Subject: Radio-controlled stunt car for next season

Hello,

We supply toys to a supermarket chain that reopens our prices every year. For next season it wants a radio-controlled stunt car that veers, tumbles and rears up to dance on its tail. We expect to sell 200,000 a year. It is a cheap toy, so cost matters more than anything except safety and the stunts themselves.

It is for children of eight and over. On the shelf it should look like a hot rod with plenty of brightwork. In the dark, all four wheels must light up.

The car must fit within 170 x 140 x 120 mm at rest, to suit our carton, and weigh no more than 450 g with cells. It runs on 6 V from ordinary AA cells, which a child changes without tools. Please use our present 27.145 MHz handset. Its two levers each send forward and back, in the common TX-2 code. We need 20 m of range in the open.

It will be used on dry floors and pavement, not in rain. It should reach 1.2 m/s on a hard floor and pass over a 4 mm door strip without grounding.

Children will drive it into everything. It must take a 33 N knock on a front wheel, from ahead or from below. It must take the same at the top of whatever it leans on when reared up, from behind or from the side. We would also like it to keep working after a fall of 850 mm, the drop height in EN 71-1. The car has to pass EN 71-1 and EN 62115.

Processes and suppliers are your choice. Please tell us plainly where a target can't be met.

Regards,
Purchasing

# The design

**1. What the stunts and knocks ask for**

Three cases size the car: rearing up, turning itself over, and a 33 N knock. I estimate the mass at 340 to 370 g with cells. Rearing up needs a tyre grip of about 0.65, also an estimate. At the 450 g limit that is 0.65 x 0.45 x 9.81 = 2.9 N of thrust.

**2. Turning over: the front wheels sit on a spinning beam**

The handset gives two reversible commands, so I use two motors. One drives the rear axle. The other spins the whole front beam, with a free wheel at each end.

- A kicking arm under the belly would need its own motor and gears too, would do one trick, and would have only 11 mm under the tub.
- Driving the left and right wheels separately turns the car on the spot, but gives no sideways tumble.

The spin axis leans 15 degrees, nose down. With a level axis, the upper tyre would strike the bonnet's ridge by about 3 mm. The lean carries that wheel 50 x sin 15° = 13 mm further forward. It also makes a small turn of the beam steer the car.

**3. Rearing up: grip, thrust and something to lean on**

The rear motor drives a solid 3 mm hexagon axle through 36:1. Free speed is 18,750 / 36 = 521 rpm, or 1.6 m/s on 59 mm tyres. A ratio of 50 would give only 1.16 m/s.

With 70 % efficiency, stall torque is 5.3 x 36 x 0.7 = 134 N mm. That is 134 / 29.5 = 4.5 N at the tyres, against the 2.9 N needed.

Hard plastic tyres would be cheaper but would slip. The tyres are soft clear PVC, 90 Shore A, hollow, with a 1.4 mm wall.

Reared by 81 degrees, the car rests on two 21 mm rollers on a tail mast. The mast is a PA6 I section. A 33 N knock acts 44.7 mm above its socket, so the root carries 33 x 44.7 / 51 mm³ = 29 MPa.

**4. The beam's drive must give way**

Three stages give 46.6:1, so the motor stalls at 5.3 x 46.6 x 0.65 = 160 N mm. Turning the beam on the floor takes an estimated 90 N mm.

A 33 N knock from below at a wheel 50 mm out makes 1,650 N mm. The last teeth cannot carry that, so the first gear is a slip clutch. A spring of 0.6 mm wire, wound to a 6.4 mm bore, grips a 7 mm drum. The drive always pushes the coil open, so it cannot lock itself. It should pass about 180 N mm to the beam before it slips. A blow has to overcome the gears' friction too, and meets an estimated 330 N mm.

A friction plate under a spring washer would also slip, but needs its load set. Here the drum and the spring's bore set it.

A frontal knock bends the hollow PA6 spindle. At its 10 mm neck this gives 33 x 50 / 94 mm³ = 18 MPa. Behind the gear it is thinner and carries an estimated 21 MPa. The 3 mm steel stub pin carries 33 x 10.8 / 2.65 mm³ = 134 MPa where it leaves the beam.

**5. Light in wheels that tumble**

The rear lamps sit in the tub's walls and shine into the wheels. The front lamps turn with the beam. Button cells in the beam would need their own tool-locked hatch. Instead, two brass slip rings on the spindle's tail, each with a bronze wiper, feed wires that run through the spindle.

**6. Cells, current and radio**

Four AA cells stand side by side in a cassette just ahead of the rear gear case. Laid flat, four cells cover 58 x 50 mm, but only 26 mm is free between the nose and that case. The cassette drops out below after two finger latches make a quarter turn. A screwed hatch would need a tool.

The car draws about 1 A in use. A 1.5 A resettable fuse follows the string's switch and plug, which are rated at 3 A. One receiver board carries a 27 MHz super-regenerative stage, the decoder and a bridge for each motor. Cells, motors and lamps have different plugs, so none fits another's socket.

**7. Hot-rod looks that survive**

The shell is ABS, painted blue. Silver tube trims and tail pipes are cemented on. A bright mock engine stands under a clear polycarbonate dome, which snaps into the deck.

**8. Making 200,000 a year under price pressure**

This volume pays for moulds, so shape is nearly free and separate designs are what cost. Both drives share one motor type and one pinion. One drive gear serves two places, one tail pipe both sides, and two tyre halves all four wheels.

- **Injection moulding:** ABS for shell, tub, nose, cassette and hubs, which take cement. Acetal for the rear gear case, both gear covers, the double gears and the clutch wheel. PA6 for the beam, mast, spindle, axle gear, and the motor and clutch pinions. These shapes need draft, thin walls and gates away from running faces.
- **Stamping:** nickel-plated steel cell contacts; bronze wipers and pick-ups.
- **Cold heading:** stub pins and roller pins.
- **Cut from bar or tube:** rear axle and slip rings.
- **Wound from wire:** clutch spring.
- **Etched and placed:** receiver and light board.
- **Bought:** motors, switch, plugs, LEDs, gear pins, cell springs, O-rings, washers and 27 screws.

**9. Order of assembly**

1. Clamp the switch in the tub.
2. Build the rear gear unit on its cover, screw it into the tub, then push the axle through. Add bushes and rear lamps.
3. Build the spin drive in the nose, with the spindle wired beforehand. Screw the nose to the tub with four screws.
4. Fit pick-ups and receiver, and plug in the leads.
5. Close the beam round the spindle and stub pins with five screws, then push on the end caps.
6. Dress the shell, plug in its lamp and screw it down with three screws. Screw in the mast with its rollers.
7. Cement the wheels together and press them on.
8. Load the cassette, push it in and fit the latches.

With the mast and shell off, the nose comes away with its leads, which lie in open windows. The rear gears are harder to reach: the axle runs through their case, so a pressed-on wheel must come off first.

**10. Check against the brief**

- **Size:** met with the beam level, 150.5 x 124.4 x 108 mm over tyres and rollers, against 170 x 140 x 120 mm. The spinning wheels sweep a 132 mm circle.
- **Mass, 450 g:** 340 to 370 g by estimate; to be weighed.
- **1.2 m/s:** to be tested; 1.6 m/s is the unloaded figure.
- **Veering, tumbling and dancing:** to be tested. At the loose end of all tolerances the clutch may slip at about 110 N mm, close to the 90 needed; if that spoils a stunt, its spring must be wound to a smaller bore.
- **4 mm strip:** met, with 5.4 mm under the latches' finger ribs.
- **33 N on a front wheel:** the spindle and stub pin hold by calculation, with 21 MPa against about 40 for moist PA6, and 134 MPa against at least 200 for the pin's steel; the whole path is to be tested.
- **33 N at the mast's top:** the mast holds, as its 29 MPa is also below PA6's 40. Its ABS socket is only 11.4 mm deep and sees about 33 x 56.1 / 11.4 = 162 N at its lips. The stress in its 1.4 mm walls has still to be worked out, and the walls thickened if it is too high; then to be tested.
- **850 mm fall:** missed in the worst case. A fall straight onto one front wheel would overload the spindle and that wheel's stub pin. Before release the spindle needs a steel tube as its core, since the gear beside it leaves no room for a thicker one, and the stub pins must be thicker. Both sizes have still to be worked out from the force of such a fall. The tube has to fit where the spindle is only 7.9 mm thick, behind the gear, and still pass both lamp wires; thicker pins take their room from the front hubs and the beam's ends. Drops onto a front wheel must then show that these and the nose hold. A fall onto the mast's top is not worked out yet either, and may call for a stronger mast and socket. The model still has the PA6 spindle without a steel tube, and the 3 mm stub pins.
- **6 V, AA cells, no tools:** met, with 4 x 1.5 V and two latches turned by hand.
- **Lit wheels:** met, one lamp for each.
- **Hot-rod look:** met, with silver tubes and pipes and a bright engine.
- **Handset and 20 m range:** the receiver has a 27 MHz stage and a decoder; its match with the handset and the range are to be tested.
- **Dry use:** met; nothing is sealed.
- **EN 71-1 and EN 62115:** to be tested. The PVC's softener must meet the phthalate limits for toys.
- **Cost:** not costed; parts, moulds and assembly must be priced before release.

design.py (build123d, millimetres) builds the pieces and their assembly, and ends with product, the parts list, where each made piece names the folder of its shop programs. Its other words: bodies: what moves as one, the first standing still; joins: how the copies of a body hold; joints: a tree, each at 0 in the pose drawn; after: joints that move first; holds_by: the pair that keeps a setting, or hand, or load; lifted: off the floor for this move; flexible: thin and springy; stops: copies that meet at the end of a range; couples: gears, screws, belts and cables; rolls: how it runs on the floor; rocks: how it rocks; cables: drawn only; order: each copy with the way it comes from, and how far; show: about six seconds of the product at work; comes_out: pulls right out; along: threaded on before the wire is fixed; yearly: how many are made in a year; spec: the ratings, loads, sizes and flows of such a product; drives: what moves each axis. Part 1 of 3:

FILE: design.py
"""Twister stunt car: a 27 MHz toy with a driven rear axle and a front beam that spins like a propeller."""

from collections import namedtuple
from functools import cache
from math import acos, asin, atan2, copysign, cos, degrees, dist, pi, prod, radians, sin, tan

from build123d import *


# ---- Moulding and fastening
WALL, DRAFT, PLAY = 1.4, 0.6, 0.2  # PLAY: across a moulded running fit, which is greased
SCREW_PILOT, SCREW_CLEAR, SCREW_HEAD, BOSS_D = 1.85, 2.5, 4.7, 5  # for 2.3 thread-forming screws
GATE_STUB = 0.5  # room for what a gate leaves standing
LED_SEAT, LED_LEADS = 5.85, 3.8  # bores for the flange and the leads of a 5 mm LED
LED_LEG, LED_LEG_Y = 4, 1.25

# ---- Axes: x is the car's left, y points rearward, the origin lies under the rear axle
AXLE_Z, WHEELBASE, HALF_TRACK = 29.5, 81, 50
SPIN_TILT = 15  # the spin axis points nose down
ROLLER_Y, ROLLER_Z = 29.5, 97.5
FRONT = Pos(0, -WHEELBASE, AXLE_Z) * Rot(SPIN_TILT, 0, 0)  # the beam's frame: y runs rearward along the spin axis
NOSE = FRONT * Rot(0, 0, 180) * Rot(90, 0, 0)  # the nose's frame: z runs rearward along the spin axis, y is up
DRIVE = Pos(0, 0, AXLE_Z) * Location(Plane.YZ)  # the rear drive's frame: z runs along the axle, y is up

# ---- Wheels, about z from the middle of the tyre; each tyre is two cemented halves
TYRE_WALL = 1.4
TYRE_CROWN = [(28.3, 0), (28, 3.8), (27.2, 7.4)]  # radius, height
TYRE_SHOULDER = [(25, 10.4), (21.5, 11.5)]
TYRE_ROOM = [(26.9, 0), (26.6, 3.6), (25.8, 6.9), (24.1, 9.2), (21.5, 10)]
TYRE_LAND, TYRE_SEAT, TYRE_BORE, TYRE_BARREL = 18.3, 10.2, 14.3, 1.3  # a clear barrel closes each half on the inside
HUB_KEYS, HUB_KEY_W, HUB_KEY_R, HUB_SKIRT = 5, 2, 13, 3.5  # ribs in the barrel, and slots for them in the hub's skirt
TREAD_COUNT, TREAD_SWEEP, TREAD_HEIGHT = 10, 50, 1.1
TREAD_PATH = [(1.26, 28.25, -1.2, 0), (1, 28.25, 1, 3), (0.72, 28.05, 3.3, 8), (0.45, 27.6, 5.7, 13), (0.2, 26.85, 8.2, 27), (0, 25.6, 9.9, 45)]  # share of the sweep, radius, height, slope
TYRE_KEY, TYRE_KEYS = [(25.4, 8.2), (25.6, -1.5), (26.7, -1.5), (26.8, 0), (27.6, 0), (26.4, 7.6)], 5  # ribs that centre one half in the other
SIDE_RIB = [(25.9, 10.2), (22.6, 12.1), (18.7, 11.3)]
SIDE_RIB_ANGLE, SIDE_RIB_PITCH = 3, 6.5
NUB_AT, NUB_R, NUB_ANGLE = (26.9, 0, 3.7), 1.5, 16  # a low round nub between each two ribs
HUB_FACE, HUB_R, RING_R, RIM_BORE = 11.4, 16.4, 18.1, 12.8
HUB_FLOOR, HUB_BOSS_D, HUB_BOSS_END, HUB_GRIP, HUB_BORE_END = 5.5, 6.6, -9.6, -6.5, 1
SPOKES, SPOKE_W = 5, 4.2

SEAM = [(-54, 46.5), (-39, 51.6), (-30, 53.2), (-16, 55.6), (-2, 55.4), (15, 52.8)]  # y, z where shell and tub meet
HOOD = [(42, -68, 2, 28.8), (53, -66.2, 0.2, 27.8), (58, -63.4, -2.6, 26.6), (63, -59.2, -6.8, 25.4), (68, -53.4, -12.6, 24), (73, -46.4, -19.6, 22)]  # z, front, back, half width
RIDGE = [(42, -70.2, -43.6, 11.5), (52, -69.4, -43.8, 10.6), (60, -66.2, -44, 8.8), (66, -62, -44.2, 7), (71, -57, -44.4, 5.6), (75, -51.8, -44.7, 4.2), (77.2, -47.8, -45.5, 1.8)]
SPINE = [(56, -67.6, -50, 3), (61, -66.2, -49.5, 2.8), (66, -62.7, -49, 2.5), (71, -57.7, -48.6, 2.1), (75.4, -51.5, -48.2, 1)]
EYE_AT, EYE_SIZE, EYE_SLOPE, EYE_YAW = (13.8, -49.4, 67.2), (4.9, 6.6, 6), 0.8, 14
STUD_AT, STUD_SIZE = (0, -66.2, 58.2), (1.7, 2.2, 2.4)  # the bud at the spine's foot
WING_AT, WING_SIZE, WING_SLOPE, WING_YAW = (3.7, -64.7, 59.7), (0.9, 3.3, 1.3), 0.4, -52  # a wing on each side of it
HOOD_BLEND, BEAD_W, BEAD_TOP = 2.5, 1.7, 74.2  # the bonnet's top edge, and the bead round the dome's rim
CABIN_FRONT, CABIN_WAIST, CABIN_REAR = -35.5, -13, 20.8
CABIN_HALF, CABIN_REAR_HALF, CABIN_LEAN = 32.7, 30.5, 3.6
SHELL_FOOT, DECK_Z, CABIN_TOP, CABIN_R = 42, 73, 75.5, 3
COWL_RIM, COWL_FROM, COWL_TOP = 1.6, 9, 79.5
DOOR_RIBS, DOOR_RIB_W = (-19.5, -16), 1.5
STEP_FROM, STEP_TO, STEP_X, STEP_Z = -34.2, -20, 35.6, 59.4
STEP_GROOVES, STEP_GROOVE = (-27.8, -22.6), (0.7, 0.35)  # across the running board: width, depth
TANK_FROM, TANK_TO, TANK_X, TANK_TOP, TANK_R = -14.5, 9.5, 36, 70.2, 7.5
STRAPS, STRAP_W, STRAP_PROUD = (-5.5, 3.2), 3.4, 0.5
LEDGE, LEDGE_Z = [(26.8, -57.6), (29.6, -53.2), (32.5, -38.5), (32.3, -33)], 53.4
TUBE_R, LUG_R, LUG_BLEND, TRIM_GAP = 2.7, 3.3, 0.55, 0.12
BUMPER, BUMPER_TOP = [(12.5, -66.6), (23.9, -60), (24.1, -55.5)], 55.2
RAIL, RAIL_TOP = [(21, -57.6), (26.3, -53), (29.1, -39)], 57.7
ARCH_CENTRE, ARCH_R, ARCH_YAW, ARCH_END = (28.2, -26, 46.5), 27, 10, -38
LUGS = [((9.4, -67), (13.3, -65.8), 56.3), ((18.3, -59), (21.6, -56.6), 59.8), ((28.8, -40), (29.3, -36.2), 58.6)]  # the clamps at the tubes' ends: from, to, top
TRIM_PEGS, PEG_D = [(27.6, -47), (28.6, -42.4)], 1.8
PIPE_X, PIPE_Y = 23.6, 7
PIPE = [(0, -9, 7.3, 3.1), (2, -6, 7.2, 3), (4, -2.6, 7.05, 2.85), (5.6, 0.6, 6.85, 2.5), (6.5, 2.9, 6.45, 1.8), (6.9, 4.4, 5.7, 0.7)]
PIPE_KEY = (-1.5, 5, 2.4, 2.4)  # from, to, width and height of the rib that carries it
REAR_EAR, EAR_D, EAR_TOP, EAR_BOTTOM = (26.5, 22.8), 5.6, 59.2, 49.5
DECK_WIRE_HOLE, DECK_HOLE_SIZE = (3.7, -6), (5, 6.6)  # it passes the lamp's plug

# ---- Dome, mock engine and its lamp
DOME_Y, DOME_HALF_LENGTH, DOME_HALF_WIDTH, DOME_HEIGHT, DOME_WALL = -12.2, 32.2, 22.8, 20.6, 1.4
DOME_TAB_L, DOME_TAB_T, DOME_BARB, DOME_BARB_Z = 5, 1.25, 0.5, DECK_Z - WALL - 0.1
DOME_END_TAB_L, DOME_END_BARB = 3, 0.4  # front and rear; a squeeze that frees the side barbs keeps these in
DOME_TAB_TIP, DOME_GATE_W = DOME_BARB_Z - 1.4, 2  # the gate lies under the left tab's tip, where its stub touches nothing
DOME_TAB_X, DOME_TAB_Y = DOME_HALF_WIDTH - DOME_TAB_T / 2, DOME_Y + DOME_HALF_LENGTH - 0.9
ENGINE_BASE, ENGINE_TOP, ENGINE_HALF, ENGINE_FROM, ENGINE_TO = 1.2, 82, 8, -31, 12.5
COWLING_AT, COWLING_SIZE = (0, -30, 74.4), (15.5, 11, 7)
BANK_X, BANK_R, BANK_TOP, BANK_FROM, BANK_TO, BANK_FINS = 13, 4.4, 80, -25, -10, 4
FILTER_TO, FILTER_TOP = 0, 83.2
ROD_X, ROD_R, EXHAUST_X, EXHAUST_R = 7, 1, 4.2, 2.4
LOUVRE_X, LOUVRE_FROM, LOUVRE_PITCH, LOUVRES, LOUVRE_R = (1.4, 4.6), -21, 3.2, 4, 0.6
ENGINE_BOLT, ENGINE_BOLT_D, CROSS_BAR_Y = (3.2, -25.6), 2.8, -28.8
LAMP_Y, ENGINE_SCREWS = -6, (-13, 1)
LIGHT_BOARD, LIGHT_BOARD_Z = (11, 23, 1.2), 74.5

# ---- Front beam, in its own frame
BALL_R, BALL_Y, BALL_BACK = 13, -1.2, 9
ARM_R, COLLAR_R, COLLAR_FROM, BEAM_END = 5.4, 7, 31.5, 36.6
LAMP_OFFSET, LAMP_HOLDER_R, LAMP_HOLDER_FROM, BEAM_LAMP_X = 7.6, 4.2, 29.5, 35
BEAM_SCREWS, BEAM_SEAT, BEAM_PILOT = [(0, -8.8), (22.5, -7.2), (-22.5, -7.2)], 1.3, 5.3
BALL_SCREWS, BEAM_DOWELS = [(8.4, 3.4), (-8.4, 3.4)], [(8.2, -4.6), (-8.2, -4.6)]  # two more screws, from below, beside the spindle
BULKHEAD = (-6.6, -3.2)  # it seats the spindle's tip
STUB_D, STUB_HEAD_D, STUB_HEAD_H, STUB_FROM, SHAFT_END = 3, 4.6, 1.1, 26, HALF_TRACK + HUB_BORE_END  # each shaft bottoms in its hub
CAP_D, CAP_END = 8.6, HALF_TRACK + HUB_BOSS_END - PLAY
SPIGOT_D, SPIGOT_END = 6.2, 39.2  # the cap ties both halves of the beam together here
ARM_ROOT, ARM_ROOT_WALL = 19, 2.4  # the arms' walls are thicker up to here
BEAM_RIB, BEAM_BEARING, BEAM_WIRE_WAY = (26.15, 28), 33.6, 3.4
THRUST_RIB = (22.3, STUB_FROM - STUB_HEAD_H - 0.1)  # it backs the stub pin's head while the wheel is pressed on

# ---- Gears
PRESSURE_ANGLE, BACKLASH, MESH_GAP, PIN_PLAY = 20, 0.04, 0.05, 0.15
ROOT_DEPTH, ROOT_ROUND = 1.4, 0.25  # in modules
Gear = namedtuple("Gear", "teeth module shift top")  # top: added to the tips, so that a wheel stays in mesh when all play is taken up
MOTOR_PINION, PINION, LAST_PINION = Gear(9, 0.5, 0.35, -0.05), Gear(10, 0.5, 0.35, -0.03), Gear(8, 0.7, 0.4, -0.08)
DRIVE_WHEEL, AXLE_WHEEL, SPIN_WHEEL = (Gear(count, 0.5, -0.35, 0.1) for count in (30, 36, 34))
SPINDLE_WHEEL = Gear(29, 0.7, -0.1, 0.1)
DRIVE_STAGES = [(PINION, AXLE_WHEEL), (PINION, DRIVE_WHEEL), (MOTOR_PINION, DRIVE_WHEEL)]  # from the output back to the motor
SPIN_STAGES = [(LAST_PINION, SPINDLE_WHEEL), (PINION, SPIN_WHEEL), (MOTOR_PINION, SPIN_WHEEL)]
DRIVE_FIRST, DRIVE_SECOND, DRIVE_OUTPUT = (1.6, 4.2, 8.5), (4.6, 7.2, 11.5), (7.6, 11.1)  # in front of the motor's face: the wheel's two faces, the pinion's end
SPIN_FIRST, SPIN_SECOND, SPIN_OUTPUT = (1.6, 4.3, 7.2), (5.1, 7.1, 11.45), (7.35, 11.35)
GEAR_ROOM, END_FLOAT, PINION_W, BOSS_RELIEF = 11.6, 0.15, 3.9, 0.4  # a first wheel's teeth stand back from its hub, clear of the motor's boss
PIN_D, PIN_L, PIN_BOSS_D, GEAR_HUB_D, FIRST_PIN, SECOND_PIN = 2, 12, 3.65, 5.2, -0.4, 1.8
PIN_ROOM = 0.6  # beyond each pin's free end, as ISO 2338 lets its length vary by 0.5
DRIVE_GATE_R, CLUTCH_GATE_R, GATE_GROOVE_W = 3.9, 6.1, 2.4  # a first gear's gate stub runs in a groove of the motor's plate

# ---- Motors, of the FA-130 frame; the pinion passes the hole for the front boss
MOTOR_D, MOTOR_FLATS, MOTOR_L, MOTOR_BOSS_D, MOTOR_BOSS_L, MOTOR_REAR_D, MOTOR_REAR_L = 20.1, 15.1, 25, 6.15, 1.7, 10, 2.3
MOTOR_SHAFT_D, MOTOR_SHAFT_L, MOTOR_STUB, MOTOR_TAG_L = 2, 9.4, 1.3, 1.6
MOTOR_TAGS, CRADLE_WALL, CRADLE_GRIP, CRADLE_L = [(-4.5, 5.5), (4.5, 5.5)], 1.1, 2.8, 7

# ---- Slip clutch in the spin drive's first gear
# A wound spring grips a drum, and the drive always pushes it open: it passes 0.18 N m to the beam before it slips.
# The spring is of music wire, stress-relieved and greased; its free bore is held to 0.1 either way.
CLUTCH_WEB, CLUTCH_CUP_R, CLUTCH_HUB_D, CLUTCH_HUB_L, CLUTCH_LUG = 0.8, 6.6, 3.9, 1.5, (5.3, 3.7, 0.45)  # the lug's face, its width, and how far it reaches past the rim
CLUTCH_DRUM_D, CLUTCH_FLANGE_D, CLUTCH_FLANGE = 7, 8.6, 0.6
CLUTCH_WIRE, CLUTCH_FREE_BORE, CLUTCH_TURNS, CLUTCH_PITCH, CLUTCH_BEND_R, CLUTCH_LEG = 0.6, 6.4, 1.8, 0.65, 1.2, 1.2

# ---- Nose and spin drive, in the nose's frame
NOSE_SECTION = [(24.2, 12.6), (27.1, 4), (26.4, -5), (22, -15.7), (9, -23.9)]
NOSE_FACE, NECK_D, NECK_FACE = 11, 14, 9.2
NECK_BORE, NECK_LIP, NECK_MOUTH = 12.4, 9.9, 0.8  # the seat of the neck's bush, whose wider mouth takes the bush's gate stub
NECK_PAD_D, NECK_PAD_FACE, FACE_LINING = 24.6, 9.4, 0.8  # they spread a knock on one wheel over the nose's face
NOSE_FLANGE = 2  # spot-faced to the wall's thickness under each screw
NOSE_GUSSETS, NOSE_GUSSET = (7.6, 16.4), [(12.3, 35), (17.6, 48)]  # x, and y, z of their slope, up to the flange under the bonnet
SPIN_MOTOR, SPIN_FACE, SPIN_SECOND_ANGLE = (-14.3, 2.2), 24, -100
SPIN_SCREWS, SPIN_REST = [(20.5, 3), (15, -11.5)], (-19.5, 8)
SPINDLE_D, SPINDLE_BACK_D, SPINDLE_JOURNAL_D, SPINDLE_FROM, SPINDLE_TO = 10, 7.9, 6.3, -5.2, 36.6
SPINDLE_BORES, SPINDLE_SLOT, SPINDLE_SLOT_TO = (4.6, 3.1), 1.3, -0.8  # for the lamp wires
SPINDLE_FLATS, KEY_FROM, KEY_TO, TAIL_BEARING_END = 7.6, 2.4, 5.6, 28.2
SLIP_RINGS, SLIP_RING_D, SLIP_RING_BORE, SLIP_RING_W = (28.6, 32.8), 6, 5, 2.8  # they pass the cover's bore
WIPER_T, WIPER_W, WIPER_R, WIPER_RISE, WIPER_POST, WIPER_TURNS = 0.2, 2, 0.6, 1.1, (13, 7.6), (0, -90)
WIPER_FOOT, WIPER_KNEE, WIPER_ANGLE = 4.8, 3.4, 5

# ---- Tub
TUB_BOTTOM, TUB_FRONT, TUB_WAIST, TUB_REAR, TUB_WALL = 11, -37.2, -11.5, 19.9, 1.5
TUB_HALF, TUB_REAR_HALF = 31.85, 29.7  # at the bottom
WELL_HALF, WELL_FRONT, WELL_REAR, LEAD_IN = 30.45, -29.8, -13.6, 1
BAY_BACK, FRAME_HALF, FRAME_TOP, BAY_Y = -31.5, 20, 67.1, -34.4  # the bay behind the nose
NOSE_SCREWS = [(27.8, 20.5), (-27.8, 20.5), (12, 58.6), (-12, 58.6)]  # x, z
WIRE_WINDOW, MOTOR_NICHE, MOTOR_WINDOW_D = (4.3, 10), (24.4, 56), 11.5
AXLE_AF, BUSH_D, TUB_BOSS_X, REAR_LAMP_X = 3, 5.8, 32.4, 31.2
AXLE_GROOVES, AXLE_GROOVE_D, AXLE_GROOVE_W, AXLE_CHAMFER = (2, 4.5), 2.6, 1, 0.5  # from each end; the hub's bore sets into them
LATCH_X, LATCH_T, LATCH_R, LATCH_L, LATCH_STOP, LATCH_STOP_W = 23.5, 2.6, 4.4, 11, (3.4, 6.4), 2
LATCH_RIB, LATCH_RECESS = (1.6, 3), 0.5  # the finger rib's width and height; it stands prouder than the screw's head
PIVOT_D, PIVOT_L, FRICTION_CORD = 4, 2.9, 1  # each latch turns on a boss, braked by a squeezed O-ring
WASHER_BORE, WASHER_D, WASHER_T = 2.7, 6, 0.5  # ISO 7089 M2.5
PICKUP_X, PICKUP_T, PICKUP_W, PICKUP_ARM, PICKUP_FINGER, PICKUP_ANGLE = 16.7, 0.25, 2.4, 10.5, 2.4, 40
PICKUP_SPLAY, PICKUP_NOTCH = 14, (16.6, 22.8)  # each finger lands between the barbed edges of its plate
SWITCH_X, SWITCH_Y, SWITCH_DISH, SWITCH_SCREW_Y = 9, -3.2, (20, 10), 2.2  # its knob lies flush in a dish of the floor
SWITCH_SIZE, SWITCH_KNOB, SWITCH_PIN_PITCH, SWITCH_PIN_L, SWITCH_TRAVEL = (12.7, 6.6, 6.4), (3.9, 5), 4.7, 4, 2.2  # SS12D10
SWITCH_Z = TUB_BOTTOM + SWITCH_KNOB[1]
SOCKET_BOTTOM, GUSSET_BOTTOM = 40, 14  # the mast's socket

# ---- Rear drive, in its own frame
DRIVE_MOTOR, DRIVE_FACE, DRIVE_SECOND_ANGLE = (-2.4, 14.5), -9, 49
DRIVE_BOX = (-11.2, 17.2, -11, 28.2)
DRIVE_SCREWS = [(13.4, -7.2), (-7.4, 24.4)]
DRIVE_FOOT, AXLE_JOURNAL_D = (-4.4, 8.6), 5.4  # x, y of its screw in the car

# ---- Battery cassette, for AA cells (IEC LR6: 14.5 x 50.5 at most)
CELL_PITCH, CELL_L, CELL_Y = 14.6, 50.3, -21.2
CELL_XS = [(k - 1.5) * CELL_PITCH for k in range(4)]
CASSETTE_HALF, CASSETTE_BACK, CASSETTE_FACE, CASSETTE_WALL = 30.3, -29.65, -13.75, 1.1
BAY_FLOOR, BAY_ROOF, CASSETTE_TOP = 12.5, 65.5, 66.8
CASSETTE_STOPS, CASSETTE_GRIP = (7.5, 11.5), 2.5
CONTACT_T, CONTACT_W, CONTACT_H, CONTACT_BARB, BEND_R = 0.3, 13.2, 10, 0.3, 1
SPRING_WIRE, SPRING_RADII, SPRING_TURNS = 0.6, (4.6, 1.8), 4  # conical, 6 long when free: 3.5 to 5 N on any cell from 49.2 to 50.5
SPRING_L = BAY_ROOF - BAY_FLOOR - 2 * CONTACT_T - CELL_L

# ---- Receiver, standing across the rear of the tub
RECEIVER, RECEIVER_AT = (34, 42, 1.6), (10.3, 14.4, 43)
RECEIVER_FRAME = Pos(RECEIVER_AT) * Rot(90, 0, 0)
# Cells, motors and lamps each have a plug that fits no other's socket: JST XH, PH and ZH, all with two poles.
Plug = namedtuple("Plug", "pitch size top")  # size: of its socket; top: its height when mated
CELL_PLUG, MOTOR_PLUG, LAMP_PLUG = Plug(2.5, (7.4, 5.75, 7), 9.8), Plug(2, (5.9, 4.5, 6), 8), Plug(1.5, (4.5, 3.5, 4.5), 6)
SOCKETS = {
    "J1": (LAMP_PLUG, (-11.4, 17)),
    "J2": (LAMP_PLUG, (-3.8, 17)),
    "J3": (MOTOR_PLUG, (3.8, 17)),
    "J4": (CELL_PLUG, (11.9, 17)),
    "J5": (MOTOR_PLUG, (11.4, 9.5)),
    "J6": (LAMP_PLUG, (11.4, 2.5)),
}
AERIAL_PAD = (12.5, -17.5)

# ---- Mast and rollers
MAST_W, MAST_TOP_W, MAST_WEB, MAST_FLANGE, MAST_HEAD_D, MAST_HEAD_W = 9, 6.6, 2.4, 2, 6.6, 12
MAST_FRONT = [(22.8, 41.4), (22.8, 54), (24.2, 76), (26.6, 97.5)]
MAST_BACK = [(28.8, 41.4), (28.8, 54), (32.8, 77), (32.4, 97.5)]
MAST_SCREW_Y = (MAST_FRONT[0][0] + MAST_BACK[0][0]) / 2
ROLLER_D, ROLLER_W, ROLLER_FROM, ROLLER_SEAT = 21, 7.8, 6.2, 6.3
ROLLER_PIN_D, ROLLER_PIN_L = 2, 12


# ======== Shapes that several pieces use
def slope(angle=DRAFT):
    return tan(radians(angle))


def peg(d, start, end, draft=DRAFT):
    """A round boss, pin or hole: d across at its start, narrowing toward its end."""
    start, way = Vector(start), Vector(end) - Vector(start)
    place = Plane(start, z_dir=way)
    return Solid.make_cone(d / 2, d / 2 - way.length * slope(draft), way.length, place) if draft else Solid.make_cylinder(d / 2, way.length, place)


def pilot(start, end):
    """The pilot hole for a thread-forming screw."""
    return peg(SCREW_PILOT + 0.05, start, end)


def frustum(first, second):
    """A flat-sided solid between two polygons whose sides are parallel."""
    sides = [(first[k - 1], first[k], second[k], second[k - 1]) for k in range(len(first))]
    return Solid(Shell([Face(Wire.make_polygon(corners)) for corners in (first, second, *sides)]))


def block(xs, ys, zs, along="Z", draft=DRAFT):
    """A rib, pad or pocket: it has the given size at the first value of the axis named, and narrows toward the second."""
    spans, k = [xs, ys, zs], "XYZ".index(along)
    (u0, u1), (v0, v1) = sorted(spans[k - 2]), sorted(spans[k - 1])
    rings = []
    for level, e in zip(spans[k], (0, abs(spans[k][1] - spans[k][0]) * slope(draft))):
        corners = [(level, u, v) for u, v in ((u0 + e, v0 + e), (u1 - e, v0 + e), (u1 - e, v1 - e), (u0 + e, v1 - e))]
        rings.append([c[-k:] + c[:-k] for c in corners])
    return frustum(*rings)


def both_sides(*shapes):
    """The shapes and their mirror images across the middle of the car."""
    return [*shapes, *(s.mirror(Plane.YZ) for s in shapes)]


def mound(rows, x=0, full=2):
    """A smooth body lofted upward through ovals (z, front, back, half width); full: 2 is an ellipse, more is squarer."""
    bulge = lambda v: copysign(abs(v) ** (2 / full), v)
    turns = [k * pi / 8 for k in range(16)]
    ovals = [[(x + half * bulge(sin(t)), (front + back) / 2 + (back - front) / 2 * bulge(cos(t)), z) for t in turns] for z, front, back, half in rows]
    return Solid.make_loft([Wire(Edge.make_spline(o, periodic=True, parameters=list(range(17)))) for o in ovals])


def blister(at, size, lean=0, yaw=0, skirt=3, full=0):
    """Half an ellipsoid on a drafted skirt; size: half width, half length, height; lean: how its base rises along y; full: squarer shoulders."""
    with BuildPart() as unit:
        with BuildSketch(Plane.XZ):
            with BuildLine():
                flank = Line((1 + skirt / size[2] * slope(3), -skirt / size[2]), (1, 0))
                Bezier((1, 0), (1 - slope(3), 1), (0, 1), weights=(1, 0.72 + full, 1))
                Polyline((0, 1), (0, -skirt / size[2]), flank @ 0)
            make_face()
        revolve(axis=Axis.Z)
    stretch = Matrix([[size[0], 0, 0, 0], [0, size[1], 0, 0], [0, lean * size[1], size[2], 0]])
    return Pos(at) * Rot(0, 0, yaw) * unit.part.solid().rotate(Axis.Z, 90).transform_geometry(stretch)


def hoop(r, top, bottom, draft=2):
    """The section of a round-topped wall: radius r under its top, flanks that spread down to its bottom."""
    spring = (r * cos(radians(draft)), top - r + r * sin(radians(draft)))
    foot = spring[0] + (spring[1] - bottom) * slope(draft)
    flanks = Wire.make_polygon([spring, (foot, bottom), (-foot, bottom), (-spring[0], spring[1])], close=False)
    return Face(Wire([*flanks.edges(), Edge.make_three_point_arc((-spring[0], spring[1]), (0, top), spring)]))


def tube(path, r, top, bottom):
    """A level round-topped wall along a path of two or three points in plan; its ends have draft."""
    path = [Vector(p) for p in path]
    with BuildPart() as wall:
        with BuildLine() as run:
            FilletPolyline(*path, radius=r + 1) if len(path) > 2 else Line(*path)
        way = (path[1] - path[0]).normalized()
        add(Solid.sweep(Plane(path[0], x_dir=Vector(0, 0, 1).cross(way), z_dir=way) * hoop(r, top, bottom), run.wire()))
        for end, inner in ((path[0], path[1]), (path[-1], path[-2])):
            split(bisect_by=Plane(end + (0, 0, bottom - 1), z_dir=(inner - end).normalized() - (0, 0, slope())))
    return wall.part.solid()


def eased(solid, radius, *ends):
    """The solid with a blend round its top face, or round the faces that look the given ways, except along their feet."""
    faces = [max(solid.faces().filter_by(GeomType.PLANE), key=lambda f: f.normal_at().dot(Vector(way))) for way in ends or [(0, 0, 1)]]
    foot = solid.bounding_box().min.Z + 0.1
    return solid.fillet(radius, [edge for face in faces for edge in face.edges() if edge.center().Z > foot])


def seam_z(y):
    """The height of the seam between shell and tub."""
    y = min(max(y, SEAM[0][0]), SEAM[-1][0])
    (y0, z0), (y1, z1) = next(pair for pair in zip(SEAM, SEAM[1:]) if y <= pair[1][0])
    return z0 + (z1 - z0) * (y - y0) / (y1 - y0)


def below_seam(reach=150):
    """All that lies under the seam."""
    outline = [(-reach, SEAM[0][1]), *SEAM, (reach, SEAM[-1][1]), (reach, -reach), (-reach, -reach)]
    return Solid.extrude(Face(Wire.make_polygon([(-reach, y, z) for y, z in outline])), (2 * reach, 0, 0))


def nose_body(start, end, inset=0):
    """The outside of the nose, or with an inset its room, between two places along the spin axis."""
    with BuildPart() as body:
        with BuildSketch(Plane.XY.offset(start)) as section:
            Polygon(*NOSE_SECTION[::-1], *[(-x, y) for x, y in NOSE_SECTION], align=None)
            offset(amount=(start - NOSE_FACE) * slope() - inset, kind=Kind.INTERSECTION)
            fillet(section.vertices(), 2.4 - inset)
        extrude(amount=end - start, taper=-DRAFT)
    return body.part.solid()


# ======== Shell, trim, dome and mock engine
def hood(inset=0):
    """The bonnet, from the bumper up to the deck."""
    rows = [(z - 0.45 * inset, front + 0.95 * inset, back - inset, half - inset) for z, front, back, half in HOOD[:-1]]
    z, front, back, half = HOOD[-1]
    return mound([*rows, (z - inset, front + 0.2 * inset, back - inset, half - 0.6 * inset)], full=2.15)


def cabin(inset=0):
    def plan(z, narrow, lean):
        rear_half = CABIN_REAR_HALF + lean * (CABIN_HALF - CABIN_REAR_HALF) / (CABIN_REAR - CABIN_WAIST)
        side = [(CABIN_HALF - narrow, CABIN_FRONT + narrow), (CABIN_HALF - narrow, CABIN_WAIST), (rear_half - narrow, CABIN_REAR - lean)]
        return Wire.make_polygon([(x, y, z) for x, y in side + [(-x, y) for x, y in side[::-1]]])

    with BuildPart() as body:
        add(Solid.make_loft([plan(SHELL_FOOT - inset, inset, inset), plan(CABIN_TOP - inset, inset + 0.5, inset + CABIN_LEAN)], ruled=True))
        upright = [e for e in body.edges() if e.bounding_box().size.Z > 10 and abs(e.center().Y - CABIN_WAIST) > 1]
        fillet(upright + body.faces().sort_by(Axis.Z)[-1].edges(), CABIN_R - inset)
    return body.part.solid()


def oval(grow, z0, z1):
    """The dome's outline, grown, as a drafted prism that narrows from z0 to z1."""
    rings = [Plane((0, DOME_Y, z), x_dir=(0, -1, 0)) * Wire.make_ellipse(DOME_HALF_LENGTH + g, DOME_HALF_WIDTH + g) for z, g in ((z0, grow), (z1, grow - abs(z1 - z0) * slope()))]
    return Solid.make_loft(rings, ruled=True)


def tank(y0, y1, inset=0):
    """The tank on the left flank, between two places."""
    with BuildPart() as body:
        add(block((TANK_X - 11, TANK_X - inset), (y0, y1), (SHELL_FOOT - 2, TANK_TOP - inset), draft=1))
        fillet(body.faces().sort_by(Axis.Z)[-1].edges().sort_by(Axis.X)[-1], TANK_R - inset)
    return body.part.solid()


def tapered_tank(inset=0):
    """The whole tank, which runs out into the flank at its front."""
    corners = [(TANK_X - 5.5, TANK_FROM - 1), (TANK_X + 1, TANK_FROM + 8), (TANK_X + 1, TANK_FROM - 6), (TANK_X - 5.5, TANK_FROM - 6)]
    wedge = Solid.extrude(Face(Wire.make_polygon([(x - 0.8 * inset, y + 0.6 * inset, SHELL_FOOT - 5) for x, y in corners])), (-0.5, 0.5, 40))
    return tank(TANK_FROM + inset, TANK_TO - inset, inset).cut(wedge).solid()


def step(inset=0):
    """The running board on the left flank."""
    x, lip = STEP_X - inset, STEP_X - 1.3 - inset
    with BuildPart() as body:
        with BuildSketch(Plane.XY.offset(SHELL_FOOT - 2)) as plan:
            Polygon((28, STEP_FROM + inset), (x, STEP_FROM + inset), (x, STEP_TO - 1), (lip, STEP_TO + 1.5), (lip, TANK_FROM + 8), (28, TANK_FROM + 8), align=None)
            fillet(plan.vertices().group_by(Axis.Y)[0].sort_by(Axis.X)[-1], 3.6 - inset)
        extrude(amount=STEP_Z - inset - SHELL_FOOT + 2, taper=1)
        if not inset:
            fillet(body.faces().sort_by(Axis.Z)[-1].edges(), 0.7)
            width, depth = STEP_GROOVE
            add([block((CABIN_HALF - 2, STEP_X + 1), (y - width / 2, y + width / 2), (STEP_Z, STEP_Z - depth), draft=20) for y in STEP_GROOVES], mode=Mode.SUBTRACT)
    return body.part.solid()


def ledge(inset=0):
    """The skirt that carries the left tube trim."""
    with BuildPart() as body:
        with BuildSketch(Plane.XY.offset(SHELL_FOOT - 1)):
            Polygon((17, LEDGE[0][1]), *LEDGE, (LEDGE[-1][0] - 1, -30), (17, -30), align=None)
            if inset:
                offset(amount=-inset, kind=Kind.INTERSECTION)
        extrude(amount=LEDGE_Z - max(inset, 0) - SHELL_FOOT + 1, taper=1)
    return body.part.solid()


def arch(r, y0, y1, bottom=LEDGE_Z):
    """The left arch tube with the web under it: a slice of a round-rimmed disc."""
    disc = Solid.revolve(hoop(r, ARCH_R + r - TUBE_R, 4, 1), 120, Axis.X)
    disc = Pos(ARCH_CENTRE) * Rot(0, 0, -ARCH_YAW) * Rot(60, 0, 0) * disc
    return disc.intersect(block((0, 60), (y0, y1), (bottom, 90))).solids()[0]


def lugs(grow=0):
    """The left side's clamps, and the collar at the arch's top."""
    collar = arch(LUG_R + grow, ARCH_END - grow, CABIN_FRONT + 1, LEDGE_Z - 1)
    out = [collar if grow else eased(collar, LUG_BLEND, (0, -1, 0))]
    for a, b, top in LUGS:
        way = (Vector(b) - Vector(a)).normalized()
        lug = tube([Vector(a) - way * grow, Vector(b) + way * grow], LUG_R + grow, top + grow, LEDGE_Z - 1 if b[1] > -50 else SHELL_FOOT - 1)
        out.append(lug if grow else eased(lug, LUG_BLEND, way, -way))
    return out


@cache
def shell_skin():
    """The shell's outside, before it is hollowed and cut off at the seam."""
    with BuildPart() as skin:
        add(cabin())
        bands = [block((-40, 40), (y - DOOR_RIB_W / 2, y + DOOR_RIB_W / 2), (STEP_Z - 1, 80)) for y in DOOR_RIBS]
        add(cabin(-0.5).intersect(Compound(bands)).solids())
        cowl = Plane((0, COWL_FROM, CABIN_TOP), z_dir=(0, CABIN_TOP - COWL_TOP, DOME_Y + DOME_HALF_LENGTH - COWL_FROM))
        add(oval(COWL_RIM + 0.4, SHELL_FOOT - 1, 85).split(cowl, Keep.BOTTOM).split(Plane.XZ.offset(1 - COWL_FROM), Keep.BOTTOM))
        add(eased(hood(), HOOD_BLEND))
        add(eased(oval(0.3 + BEAD_W, DECK_Z - 3, BEAD_TOP), 0.9).split(Plane.XZ.offset(-CABIN_FRONT - CABIN_R)))
        add(mound(RIDGE, full=2.2))
        add(mound(SPINE, full=2.8))
        add(blister(STUD_AT, STUD_SIZE, 1, skirt=6))
        add(both_sides(blister(WING_AT, WING_SIZE, WING_SLOPE, WING_YAW, 4)))
        add(both_sides(blister(EYE_AT, EYE_SIZE, EYE_SLOPE, EYE_YAW, 8)))
        add(both_sides(ledge(), step()))
        add(both_sides(tapered_tank()))
        add(both_sides(*[tank(y - STRAP_W / 2 - 0.3, y + STRAP_W / 2 + 0.3, -STRAP_PROUD) for y in STRAPS]))
        add(both_sides(*lugs()))
        x, y = REAR_EAR
        add(both_sides(eased(peg(EAR_D + 0.2, (x, y, SHELL_FOOT), (x, y, EAR_TOP)), 1), block((x - 1.5, x + 1.5), (CABIN_REAR - 3, y), (SHELL_FOOT, EAR_TOP - 0.6))))
        add(oval(0.3, 86, DECK_Z), mode=Mode.SUBTRACT)  # seat of the dome
    return skin.part


@cache
def shell_room():
    under_deck = DECK_Z - WALL
    with BuildPart() as room:
        add(cabin(WALL))
        add(oval(0.3 + WALL, 86, under_deck), mode=Mode.SUBTRACT)
        add(oval(COWL_RIM + 0.4 - WALL, SHELL_FOOT - 2, under_deck).split(Plane.XZ.offset(-COWL_FROM), Keep.BOTTOM))
        add(hood(WALL))
        add(mound([(z - 0.5 * WALL, front + WALL, back - WALL - 0.2, half - WALL) for z, front, back, half in RIDGE[:-1]], full=2.2))
        add(both_sides(blister(EYE_AT, [s - WALL for s in EYE_SIZE], EYE_SLOPE, EYE_YAW, 8)))
        add(both_sides(ledge(WALL), step(WALL), tapered_tank(WALL)))
    return room.part


def nose_room():
    """What the nose takes from the shell's front."""
    return NOSE * nose_body(NOSE_FACE - 4, NOSE_FACE + 41, -0.25)


def both_ends(shape):
    """A shape at the dome's rear, and its mirror image at the front."""
    return [shape, shape.mirror(Plane.XZ.offset(-DOME_Y))]


def dome_tabs(grow, z0, z1):
    """Four tabs under the dome's rim, or with some play their slots in the deck, in which they can spring inward."""
    half, end_half, t = (size / 2 + grow for size in (DOME_TAB_L, DOME_END_TAB_L, DOME_TAB_T))
    spring, end_spring = (DOME_BARB, DOME_END_BARB) if grow else (0, 0)
    x, y = DOME_TAB_X, DOME_TAB_Y
    side = block((x - t - spring, x + t), (DOME_Y - half, DOME_Y + half), (z0, z1), draft=0)
    end = block((-end_half, end_half), (y - t - end_spring, y + t), (z0, z1), draft=0)
    return [*both_sides(side), *both_ends(end)]


@cache
def make_shell():
    under_deck = DECK_Z - WALL
    with BuildPart() as shell:
        add(shell_skin())
        add(shell_room(), mode=Mode.SUBTRACT)
        add(below_seam(), mode=Mode.SUBTRACT)
        add(nose_room(), mode=Mode.SUBTRACT)
        y0, y1, width, height = PIPE_KEY
        add(both_sides(block((PIPE_X - width / 2, PIPE_X + width / 2), (PIPE_Y + y0, PIPE_Y + y1), (CABIN_TOP - 0.5, CABIN_TOP + height))))
        add([peg(BOSS_D, (0, BAY_Y, under_deck), (0, BAY_Y, FRAME_TOP)), peg(BOSS_D, (0, BAY_Y, DECK_Z), (0, BAY_Y, DECK_Z + WALL))])  # front screw
        add(pilot((0, BAY_Y, FRAME_TOP), (0, BAY_Y, DECK_Z)), mode=Mode.SUBTRACT)
        for y in ENGINE_SCREWS:
            add([peg(BOSS_D, (0, y, DECK_Z), (0, y, LIGHT_BOARD_Z)), peg(BOSS_D, (0, y, under_deck), (0, y, under_deck - 1.2))])
            add(peg(SCREW_CLEAR + 0.1, (0, y, under_deck - 1.2), (0, y, LIGHT_BOARD_Z)), mode=Mode.SUBTRACT)
        x, y, z = RECEIVER_AT
        add(block((x - 0.6, x + 0.6), (y - 2.2, y + 0.6), (under_deck, z + RECEIVER[1] / 2 + 0.3)))  # holds the receiver down
        add(both_sides(pilot((*REAR_EAR, SHELL_FOOT), (*REAR_EAR, EAR_TOP - 1.1))), mode=Mode.SUBTRACT)
        add(both_sides(*[peg(PEG_D + 0.1, (*p, LEDGE_Z - WALL - 0.1), (*p, LEDGE_Z + 0.1), 0) for p in TRIM_PEGS]), mode=Mode.SUBTRACT)
        add(dome_tabs(0.08, under_deck - 0.5, DECK_Z), mode=Mode.SUBTRACT)
        add(block(*[(at - size / 2, at + size / 2) for at, size in zip(DECK_WIRE_HOLE, DECK_HOLE_SIZE)], (under_deck, DECK_Z)), mode=Mode.SUBTRACT)
    return shell.part


def trim_tubes():
    """The left bumper, rail and arch, before they are fitted to the shell."""
    with BuildPart() as tubes:
        add(arch(TUBE_R, -60, ARCH_END + 1))
        add(tube(RAIL, TUBE_R, RAIL_TOP, LEDGE_Z))
        add(tube(BUMPER, TUBE_R, BUMPER_TOP, SHELL_FOOT + 1))
    return tubes.part


def trim_bed():
    """What the left trim lies on and between."""
    over_nose = FRONT * block((-60, 60), (0, 60), (-20, NOSE_SECTION[0][1] + 0.6), draft=0)
    return [hood(-TRIM_GAP), ledge(-TRIM_GAP), over_nose, *lugs(TRIM_GAP)]


@cache
def make_left_trim():
    with BuildPart() as trim:
        add(trim_tubes())
        for bed in trim_bed():
            add(bed, mode=Mode.SUBTRACT)
        add([peg(PEG_D, (*p, LEDGE_Z + 0.5), (*p, LEDGE_Z - 2.4)) for p in TRIM_PEGS])
    return trim.part


def make_right_trim():
    with BuildPart() as trim:
        add(make_left_trim())
        mirror(about=Plane.YZ, mode=Mode.REPLACE)
    return trim.part


def make_tail_pipe():
    y0, y1, width, height = PIPE_KEY
    with BuildPart() as pipe:
        add(mound(PIPE, full=2.8))
        add(block((-width / 2 - 0.05, width / 2 + 0.05), (y0 - 0.05, y1 + 0.05), (0, height + 0.1)), mode=Mode.SUBTRACT)
    return pipe.part


def dome_body(inset=0):
    return blister((0, DOME_Y, DECK_Z + 1.5), (DOME_HALF_WIDTH - 0.1 - inset, DOME_HALF_LENGTH - 0.15 - inset, DOME_HEIGHT - 1.5 - inset), skirt=3 + inset, full=0.14)


def make_dome():
    with BuildPart() as dome:
        add(dome_body())
        add(dome_body(DOME_WALL), mode=Mode.SUBTRACT)
        split(bisect_by=Plane.XY.offset(DECK_Z))
        tip, x = DOME_TAB_TIP, DOME_HALF_WIDTH
        add(dome_tabs(0, tip, DECK_Z + 0.2))
        with BuildSketch(Plane.XZ.offset(-DOME_Y)):
            Polygon((x, tip), (x + DOME_BARB, DOME_BARB_Z - 0.3), (x + DOME_BARB, DOME_BARB_Z), (x, DOME_BARB_Z), align=None)  # it snaps under the deck
            mirror(about=Plane.YZ)
        extrude(amount=DOME_TAB_L / 2, both=True)
        add(block((x, x + 1), (DOME_Y - DOME_GATE_W / 2, DOME_Y + DOME_GATE_W / 2), (tip, DECK_Z), draft=0), mode=Mode.SUBTRACT)  # a gap in the barb over the gate
        y, half = DOME_TAB_Y + DOME_TAB_T / 2, DOME_END_TAB_L / 2
        with BuildSketch(Plane.YZ.shift_origin((0, DOME_Y, 0))):
            u = y - DOME_Y
            Polygon((u, tip), (u + DOME_END_BARB, DOME_BARB_Z - 0.3), (u + DOME_END_BARB, DOME_BARB_Z), (u, DOME_BARB_Z), align=None)
            mirror(about=Plane.YZ)
        extrude(amount=half, both=True)
        add(both_ends(block((-half, half), (y, y + 1), (DECK_Z, COWL_TOP), draft=0)), mode=Mode.SUBTRACT)  # flats, so that the mould draws off these barbs
    return dome.part


def engine_masses(inset=0):
    """Cowling, block, cylinder banks and air filters; with an inset, their hollows."""
    foot = DECK_Z - 1 - inset
    with BuildPart() as masses:
        add(block((-ENGINE_HALF + inset, ENGINE_HALF - inset), (ENGINE_FROM + inset, ENGINE_TO - inset), (foot, ENGINE_TOP - inset), draft=2))
        fillet(masses.faces().sort_by(Axis.Z)[-1].edges().filter_by(Axis.X), 3 - inset)
        add(blister(COWLING_AT, [s - inset for s in COWLING_SIZE], skirt=3 + inset))
        for y0, y1, r, top in ((BANK_FROM, BANK_TO + 1.5, BANK_R, BANK_TOP), (BANK_TO, FILTER_TO, BANK_R + 0.6, FILTER_TOP)):
            x = BANK_X + BANK_R - r - 0.3 * (top > ENGINE_TOP)
            add(both_sides(tube([(x, y0 + inset), (x, y1 - inset)], r - inset, top - inset, foot).intersect(block((0, 30), (y0 + inset, y1 - inset), (foot, 90), draft=2)).solids()[0]))
    return masses.part


@cache
def make_engine():
    with BuildPart() as engine:
        add(oval(-DOME_WALL - DOME_BARB, DECK_Z, DECK_Z + ENGINE_BASE))
        add(engine_masses())
        for k in range(BANK_FINS):
            y = BANK_FROM + 3 + 3 * k
            add(both_sides(tube([(BANK_X, y), (BANK_X, y + 1.2)], BANK_R + 0.7, BANK_TOP + 0.7, DECK_Z)))
        add(both_sides(tube([(ROD_X - 0.6, ENGINE_FROM + 3), (ROD_X - 0.6, FILTER_TO + 3)], ROD_R, ENGINE_TOP + 1.2, ENGINE_TOP - 0.5)))  # push rods
        add(both_sides(blister((EXHAUST_X + 0.4, ENGINE_TO - 7.6, ENGINE_TOP - 0.3), (EXHAUST_R, 5.4, 2.6), skirt=0.6, full=0.3)))  # exhausts
        add(tube([(0.4 - ROD_X, CROSS_BAR_Y), (ROD_X - 0.4, CROSS_BAR_Y)], ROD_R - 0.1, ENGINE_TOP + 0.8, ENGINE_TOP - 1.2))
        for k in range(LOUVRES):
            add(both_sides(tube([(x, LOUVRE_FROM + k * LOUVRE_PITCH) for x in LOUVRE_X], LOUVRE_R, ENGINE_TOP + 0.8, ENGINE_TOP - 0.3)))
        add(both_sides(eased(peg(ENGINE_BOLT_D, (*ENGINE_BOLT, ENGINE_TOP), (*ENGINE_BOLT, ENGINE_TOP + 1.2), 3), 0.6)))
        add(engine_masses(ENGINE_BASE + 0.1), mode=Mode.SUBTRACT)
        split(bisect_by=Plane.XY.offset(DECK_Z))
        board_top = LIGHT_BOARD_Z + LIGHT_BOARD[2]
        for y in ENGINE_SCREWS:
            add(peg(BOSS_D - 0.4, (0, y, ENGINE_TOP - 0.5), (0, y, board_top)))
            add(pilot((0, y, board_top), (0, y, ENGINE_TOP - 1)), mode=Mode.SUBTRACT)
        add(peg(5.2, (0, LAMP_Y, ENGINE_TOP - 2), (0, LAMP_Y, ENGINE_TOP), 0), mode=Mode.SUBTRACT)  # for the LED
    return engine.part


# ======== Wheels
def tread_rib():
    """One slanted rib, from the crown's seam to the shoulder."""
    sections = []
    for share, r, z, lean in TREAD_PATH:
        out, up = Vector(cos(radians(lean)), 0, sin(radians(lean))), Vector(-sin(radians(lean)), 0, cos(radians(lean)))
        height = TREAD_HEIGHT * (0.7 + 0.25 * min(share * 2, 1))
        corners = [Vector(r, 0, z) + out * h + up * w for w, h in ((-height - 1, -0.5), (-0.5, height), (0.5, height), (height + 1, -0.5))]
        sections.append(Wire.make_polygon(corners).rotate(Axis.Z, share * TREAD_SWEEP))
    return Solid.make_loft(sections)


def side_rib():
    """One of the fine ribs that carry the tread on down the sidewall."""
    (r0, z0), _, (r1, z1) = SIDE_RIB
    with BuildPart() as rib:
        with BuildSketch(Plane.XZ):
            with BuildLine():
                ThreePointArc(*SIDE_RIB)
                Polyline((r1, z1), (r1 - 0.2, z1 - 1.4), (r0 - 3, z0 + 0.2), (r0, z0 - 1.2), (r0, z0))
            make_face()
        revolve(axis=Axis.Z, revolution_arc=SIDE_RIB_ANGLE)
    return rib.part


@cache
def tyre_half():
    """The half of a tyre that faces the car's left."""
    with BuildPart() as tyre:
        with BuildSketch(Plane.XZ):
            with BuildLine():
                ThreePointArc(*TYRE_CROWN)
                ThreePointArc(TYRE_CROWN[-1], *TYRE_SHOULDER)
                Polyline(TYRE_SHOULDER[-1], (TYRE_LAND + 0.6, TYRE_SEAT + 0.7), (TYRE_LAND, TYRE_SEAT), (0, TYRE_SEAT), (0, 0), TYRE_CROWN[0])
            make_face()
            Polygon((27, 0), (AXLE_Z, 0), (AXLE_Z - 0.05, 0.8), (27.5, 2.1), align=None)  # the running band at the seam
        revolve(axis=Axis.Z)
        slanted, fine = tread_rib(), side_rib()
        with PolarLocations(0, TREAD_COUNT):
            add(slanted)
        for turn in (1, 1 - SIDE_RIB_PITCH):
            with PolarLocations(0, TREAD_COUNT, turn - SIDE_RIB_ANGLE):
                add(fine)
        with PolarLocations(0, TREAD_COUNT, NUB_ANGLE):
            add(Pos(NUB_AT) * Solid.make_sphere(NUB_R).rotate(Axis.Z, 180))
        split(bisect_by=Plane.XY)
        with BuildSketch(Plane.XZ):
            with BuildLine():
                ThreePointArc(*TYRE_ROOM[:3])
                ThreePointArc(*TYRE_ROOM[2:])
                under, barrel = TYRE_SEAT - TYRE_WALL, TYRE_BORE + TYRE_BARREL
                Polyline(TYRE_ROOM[-1], (TYRE_LAND + 0.4, under), (barrel, under), (barrel - under * slope(), 0), TYRE_ROOM[0])
            make_face()
        revolve(axis=Axis.Z, mode=Mode.SUBTRACT)
        add(peg(2 * TYRE_BORE, (0, 0, TYRE_SEAT), (0, 0, 0)), mode=Mode.SUBTRACT)
        with PolarLocations(0, HUB_KEYS, 90):
            add(block((HUB_KEY_R, TYRE_BORE + 0.4), (-HUB_KEY_W / 2, HUB_KEY_W / 2), (0, HUB_FLOOR - 0.2), draft=2))
    return tyre.part


def make_left_tyre_half():
    key = Solid.revolve(Face(Wire.make_polygon([(r, 0, z) for r, z in TYRE_KEY])), 2.6, Axis.Z)
    with BuildPart() as tyre:
        add(tyre_half())
        with PolarLocations(0, TYRE_KEYS, 20):
            add(key)
    return tyre.part


def make_right_tyre_half():
    with BuildPart() as tyre:
        add(tyre_half())
        mirror(about=Plane.YZ, mode=Mode.REPLACE)
    return tyre.part


def rim_section(flange_r, bottom):
    """A flange that lies on the tyre's seat, with a spigot into its bore."""
    spigot = TYRE_BORE - 0.04
    return [(RIM_BORE - 0.15, bottom), (spigot - 0.5, bottom), (spigot - (TYRE_SEAT - bottom) * slope(), bottom + 0.6), (spigot, TYRE_SEAT), (flange_r, TYRE_SEAT), (flange_r - 0.1, HUB_FACE - 0.3), (flange_r - 0.5, HUB_FACE), (RIM_BORE + 0.5, HUB_FACE), (RIM_BORE, HUB_FACE - 0.5)]

@cache
def hub_blank():
    with BuildPart() as hub:
        with BuildSketch(Plane.XZ):
            Polygon((RIM_BORE - 0.15, HUB_FLOOR), (RIM_BORE, HUB_SKIRT), *rim_section(HUB_R, HUB_SKIRT)[1:], align=None)
            Polygon((0, HUB_FLOOR), (RIM_BORE + 0.3, HUB_FLOOR), (RIM_BORE + 0.3, HUB_FLOOR + WALL), (0, HUB_FLOOR + WALL), align=None)
        revolve(axis=Axis.Z)
        with BuildSketch(Plane.XY.offset(HUB_FLOOR)) as windows:
            Circle(RIM_BORE - 1.3)
            Circle(HUB_BOSS_D / 2 + 1.2, mode=Mode.SUBTRACT)
            with PolarLocations(0, SPOKES):
                Rectangle(RIM_BORE, SPOKE_W, align=(Align.MIN, Align.CENTER), mode=Mode.SUBTRACT)
            fillet(windows.vertices(), 0.7)
        extrude(amount=WALL, mode=Mode.SUBTRACT)
        with PolarLocations(0, HUB_KEYS, 90):
            add(block((RIM_BORE - 1, HUB_R), (-HUB_KEY_W / 2 - 0.05, HUB_KEY_W / 2 + 0.05), (HUB_SKIRT, HUB_FLOOR), draft=2), mode=Mode.SUBTRACT)
        with PolarLocations(0, SPOKES):
            add(block((1, RIM_BORE + 0.4), (-0.7, 0.7), (HUB_FLOOR + 1, HUB_FLOOR + 3), draft=3))  # a rib on each spoke
        add(peg(HUB_BOSS_D, (0, 0, HUB_FLOOR), (0, 0, HUB_BOSS_END)))
        add(peg(5.4, (0, 0, HUB_FLOOR + 1), (0, 0, HUB_FLOOR + 3.8), 5))
        add(peg(2.6, (0, 0, HUB_FLOOR + 3.8), (0, 0, HUB_BORE_END + WALL), 2), mode=Mode.SUBTRACT)
        add(peg(4.2, (0, 0, HUB_BOSS_END), (0, 0, HUB_BOSS_END + 0.9), 40), mode=Mode.SUBTRACT)  # lead-in
    return hub.part


def make_front_hub():
    with BuildPart() as hub:
        add(hub_blank())
        add([peg(STUB_D + 0.15, (0, 0, HUB_BOSS_END), (0, 0, HUB_GRIP)), peg(STUB_D - 0.04, (0, 0, HUB_GRIP), (0, 0, HUB_BORE_END), 0)], mode=Mode.SUBTRACT)
    return hub.part


def hexagon(af, z0, z1, draft=0):
    """A prism for the hexagon axle, af across its flats at z0."""
    ring = lambda flats, z: [Vector(flats / 2 / cos(pi / 6), 0, z).rotate(Axis.Z, 60 * k) for k in range(6)]
    return frustum(ring(af, z0), ring(af - 2 * abs(z1 - z0) * slope(draft), z1))


def make_rear_hub():
    with BuildPart() as hub:
        add(hub_blank())
        add([hexagon(AXLE_AF + 0.15, HUB_BOSS_END, HUB_GRIP, DRAFT), hexagon(AXLE_AF - 0.09, HUB_GRIP, HUB_BORE_END)], mode=Mode.SUBTRACT)
    return hub.part


def make_hub_ring():
    with BuildPart() as ring:
        with BuildSketch(Plane.XZ):
            Polygon(*rim_section(RING_R, HUB_FLOOR + 1), align=None)
        revolve(axis=Axis.Z)
    return ring.part


def make_rear_axle():
    with BuildPart() as axle:
        with BuildSketch():
            RegularPolygon(AXLE_AF / 2, 6, major_radius=False)
        extrude(amount=SHAFT_END)
        with BuildSketch(Plane.XZ):
            r = AXLE_AF / 2 / cos(pi / 6) + 0.1
            Polygon((r - AXLE_CHAMFER - 0.1, SHAFT_END), (r, SHAFT_END - AXLE_CHAMFER - 0.1), (r, SHAFT_END), align=None)
            with Locations([(AXLE_GROOVE_D / 2, SHAFT_END - back) for back in AXLE_GROOVES]):
                Rectangle(1, AXLE_GROOVE_W, align=Align.MIN)
        revolve(axis=Axis.Z, mode=Mode.SUBTRACT)
        mirror(about=Plane.XY)
    return axle.part


def make_axle_bush():
    """It turns with the axle in the tub's wall, and spaces the hub off it; z is the car's x."""
    end = HALF_TRACK + HUB_BOSS_END - 0.1
    with BuildPart() as bush:
        with BuildSketch(Plane.XZ):
            r, face = BUSH_D / 2, TUB_BOSS_X + 0.15
            Polygon((0, 28.4), (r - 0.3, 28.4), (r, 28.7), (r, face), (r + 1.1, face), (r + 1.1, face + 1.2), (r, face + 1.2), (r - 0.1, end), (0, end), align=None)
        revolve(axis=Axis.Z)
        add(hexagon(AXLE_AF + 0.1, 28, end), mode=Mode.SUBTRACT)
    return bush.part


def headed_pin_outline(d, length, head_d, head_h):
    """Radius and height of a pin with its head under z = 0 and a lead-in at its tip."""
    return [(0, -head_h), (head_d / 2 - 0.3, -head_h), (head_d / 2, 0.3 - head_h), (head_d / 2, 0), (d / 2, 0), (d / 2, length - 0.4), (d / 2 - 0.2, length), (0, length)]


STUB_PIN = headed_pin_outline(STUB_D, SHAFT_END - STUB_FROM, STUB_HEAD_D, STUB_HEAD_H)
ROLLER_PIN = headed_pin_outline(ROLLER_PIN_D, ROLLER_PIN_L, 4, 0.9)


def make_stub_pin():
    with BuildPart() as pin:
        with BuildSketch(Plane.XZ):
            Polygon(*STUB_PIN, align=None)
        revolve(axis=Axis.Z)
    return pin.part


# ======== Mast and rollers
def mast_outline(z, inset=0, foot=0):
    """The mast seen from the side, at z across the car; foot: how much is left off at the bottom."""
    front, back = [[Vector(y + way * inset, height + (foot if k == 0 else 0), z) for k, (y, height) in enumerate(edge)] for edge, way in ((MAST_FRONT, 1), (MAST_BACK, -1))]
    with BuildLine() as side:
        for a, b, c, d in (front, back):
            Line(a, b)
            ThreePointArc(b, c, d)
        Line(front[0], back[0])
        Line(front[-1], back[-1])
    return side.wire()


def make_mast():
    """An I section that widens to its root, drawn about z across the car: x is the car's y, and y the car's z."""
    head, foot, root = (ROLLER_Y, ROLLER_Z), MAST_FRONT[0][1], MAST_FRONT[1][1]
    with BuildPart() as mast:
        add(Solid.make_loft([mast_outline(0), mast_outline(MAST_W / 2, 0.06, 0.06)], ruled=True))
        add(Solid.make_loft([mast_outline(MAST_WEB / 2, MAST_FLANGE, WALL), mast_outline(MAST_W / 2 + 0.5, MAST_FLANGE - 0.1, WALL - 0.1)], ruled=True), mode=Mode.SUBTRACT)
        split(bisect_by=Plane((0, root + 1, MAST_W / 2), z_dir=(0, (MAST_W - MAST_TOP_W) / 2, ROLLER_Z - root)), keep=Keep.BOTTOM)
        add(peg(MAST_HEAD_D, (*head, 0), (*head, MAST_HEAD_W / 2), 1))
        add(block((MAST_SCREW_Y - 2, MAST_SCREW_Y + 2), (foot + 1, foot + 7), (0, BOSS_D / 2)))  # round the screw
        mirror(about=Plane.XY)
        add(peg(ROLLER_PIN_D - 0.05, (*head, -MAST_HEAD_W), (*head, MAST_HEAD_W), 0), mode=Mode.SUBTRACT)
        add(pilot((MAST_SCREW_Y, foot, 0), (MAST_SCREW_Y, foot + 5.5, 0)), mode=Mode.SUBTRACT)
    return mast.part


def make_roller():
    """A cup that opens toward the mast, with a hub and a recess for the pin's head."""
    r, bore, web = ROLLER_D / 2, ROLLER_PIN_D / 2 + 0.1, ROLLER_W - 1.6
    with BuildPart() as roller:
        with BuildSketch(Plane.XZ) as section:
            Polygon((bore, 0), (2.5, 0), (2.6, web - 1.4), (3.8, web - 1.2), (4.2, web), (r - 1.8, web), (r - 1.6, 0), (r, 0), (r - 0.15, ROLLER_W), (2.6, ROLLER_W), (2.5, ROLLER_SEAT), (bore, ROLLER_SEAT), align=None)
            fillet(section.vertices().sort_by_distance((r, ROLLER_W))[0], 3.2)
            fillet(section.vertices().sort_by_distance((r - 1.8, web))[0], 1.6)
        revolve(axis=Axis.Z)
    return roller.part


def make_roller_pin():
    with BuildPart() as pin:
        with BuildSketch(Plane.XZ):
            Polygon(*ROLLER_PIN, align=None)
        revolve(axis=Axis.Z)
    return pin.part


# ======== Gears and motors: each train runs from the motor's face toward -z
def tip_r(gear):
    return gear.module * (gear.teeth / 2 + 1 + gear.shift) + gear.top


def root_r(gear):
    return gear.module * (gear.teeth / 2 - ROOT_DEPTH + gear.shift)


def teeth(gear, z0, z1):
    """An involute spur gear with round roots and a tooth on +x."""
    count, module, shift, _ = gear
    pitch, alpha = module * count / 2, radians(PRESSURE_ANGLE)
    base, tip, root = pitch * cos(alpha), tip_r(gear), root_r(gear)
    involute = lambda a: tan(a) - a
    half = lambda r: (module * (pi / 2 + 2 * shift * tan(alpha)) - BACKLASH) / (2 * pitch) + involute(alpha) - involute(acos(min(base / r, 1)))
    at = lambda r, a: (r * cos(a), r * sin(a), z0)
    foot, edges = root + ROOT_ROUND * module, []
    start = max(base, foot)
    for k in range(count):
        mid, after = 2 * pi * k / count, 2 * pi * (k + 1) / count
        for side in (-1, 1):
            edges.append(Edge.make_three_point_arc(*[at(r, mid + side * half(r)) for r in (start, (start + tip) / 2, tip)]))
            if foot < base:
                edges.append(Edge.make_line(at(foot, mid + side * half(start)), at(start, mid + side * half(start))))
        edges.append(Edge.make_line(at(tip, mid - half(tip)), at(tip, mid + half(tip))))
        edges.append(Edge.make_three_point_arc(at(foot, mid + half(start)), at(root, (mid + after) / 2), at(foot, after - half(start))))
    return Solid.extrude(Face(Wire(edges)), (0, 0, z1 - z0))


def centres(pinion, wheel):
    """From a pinion to the wheel that it drives."""
    return pinion.module * ((pinion.teeth + wheel.teeth) / 2 + pinion.shift + wheel.shift) + MESH_GAP
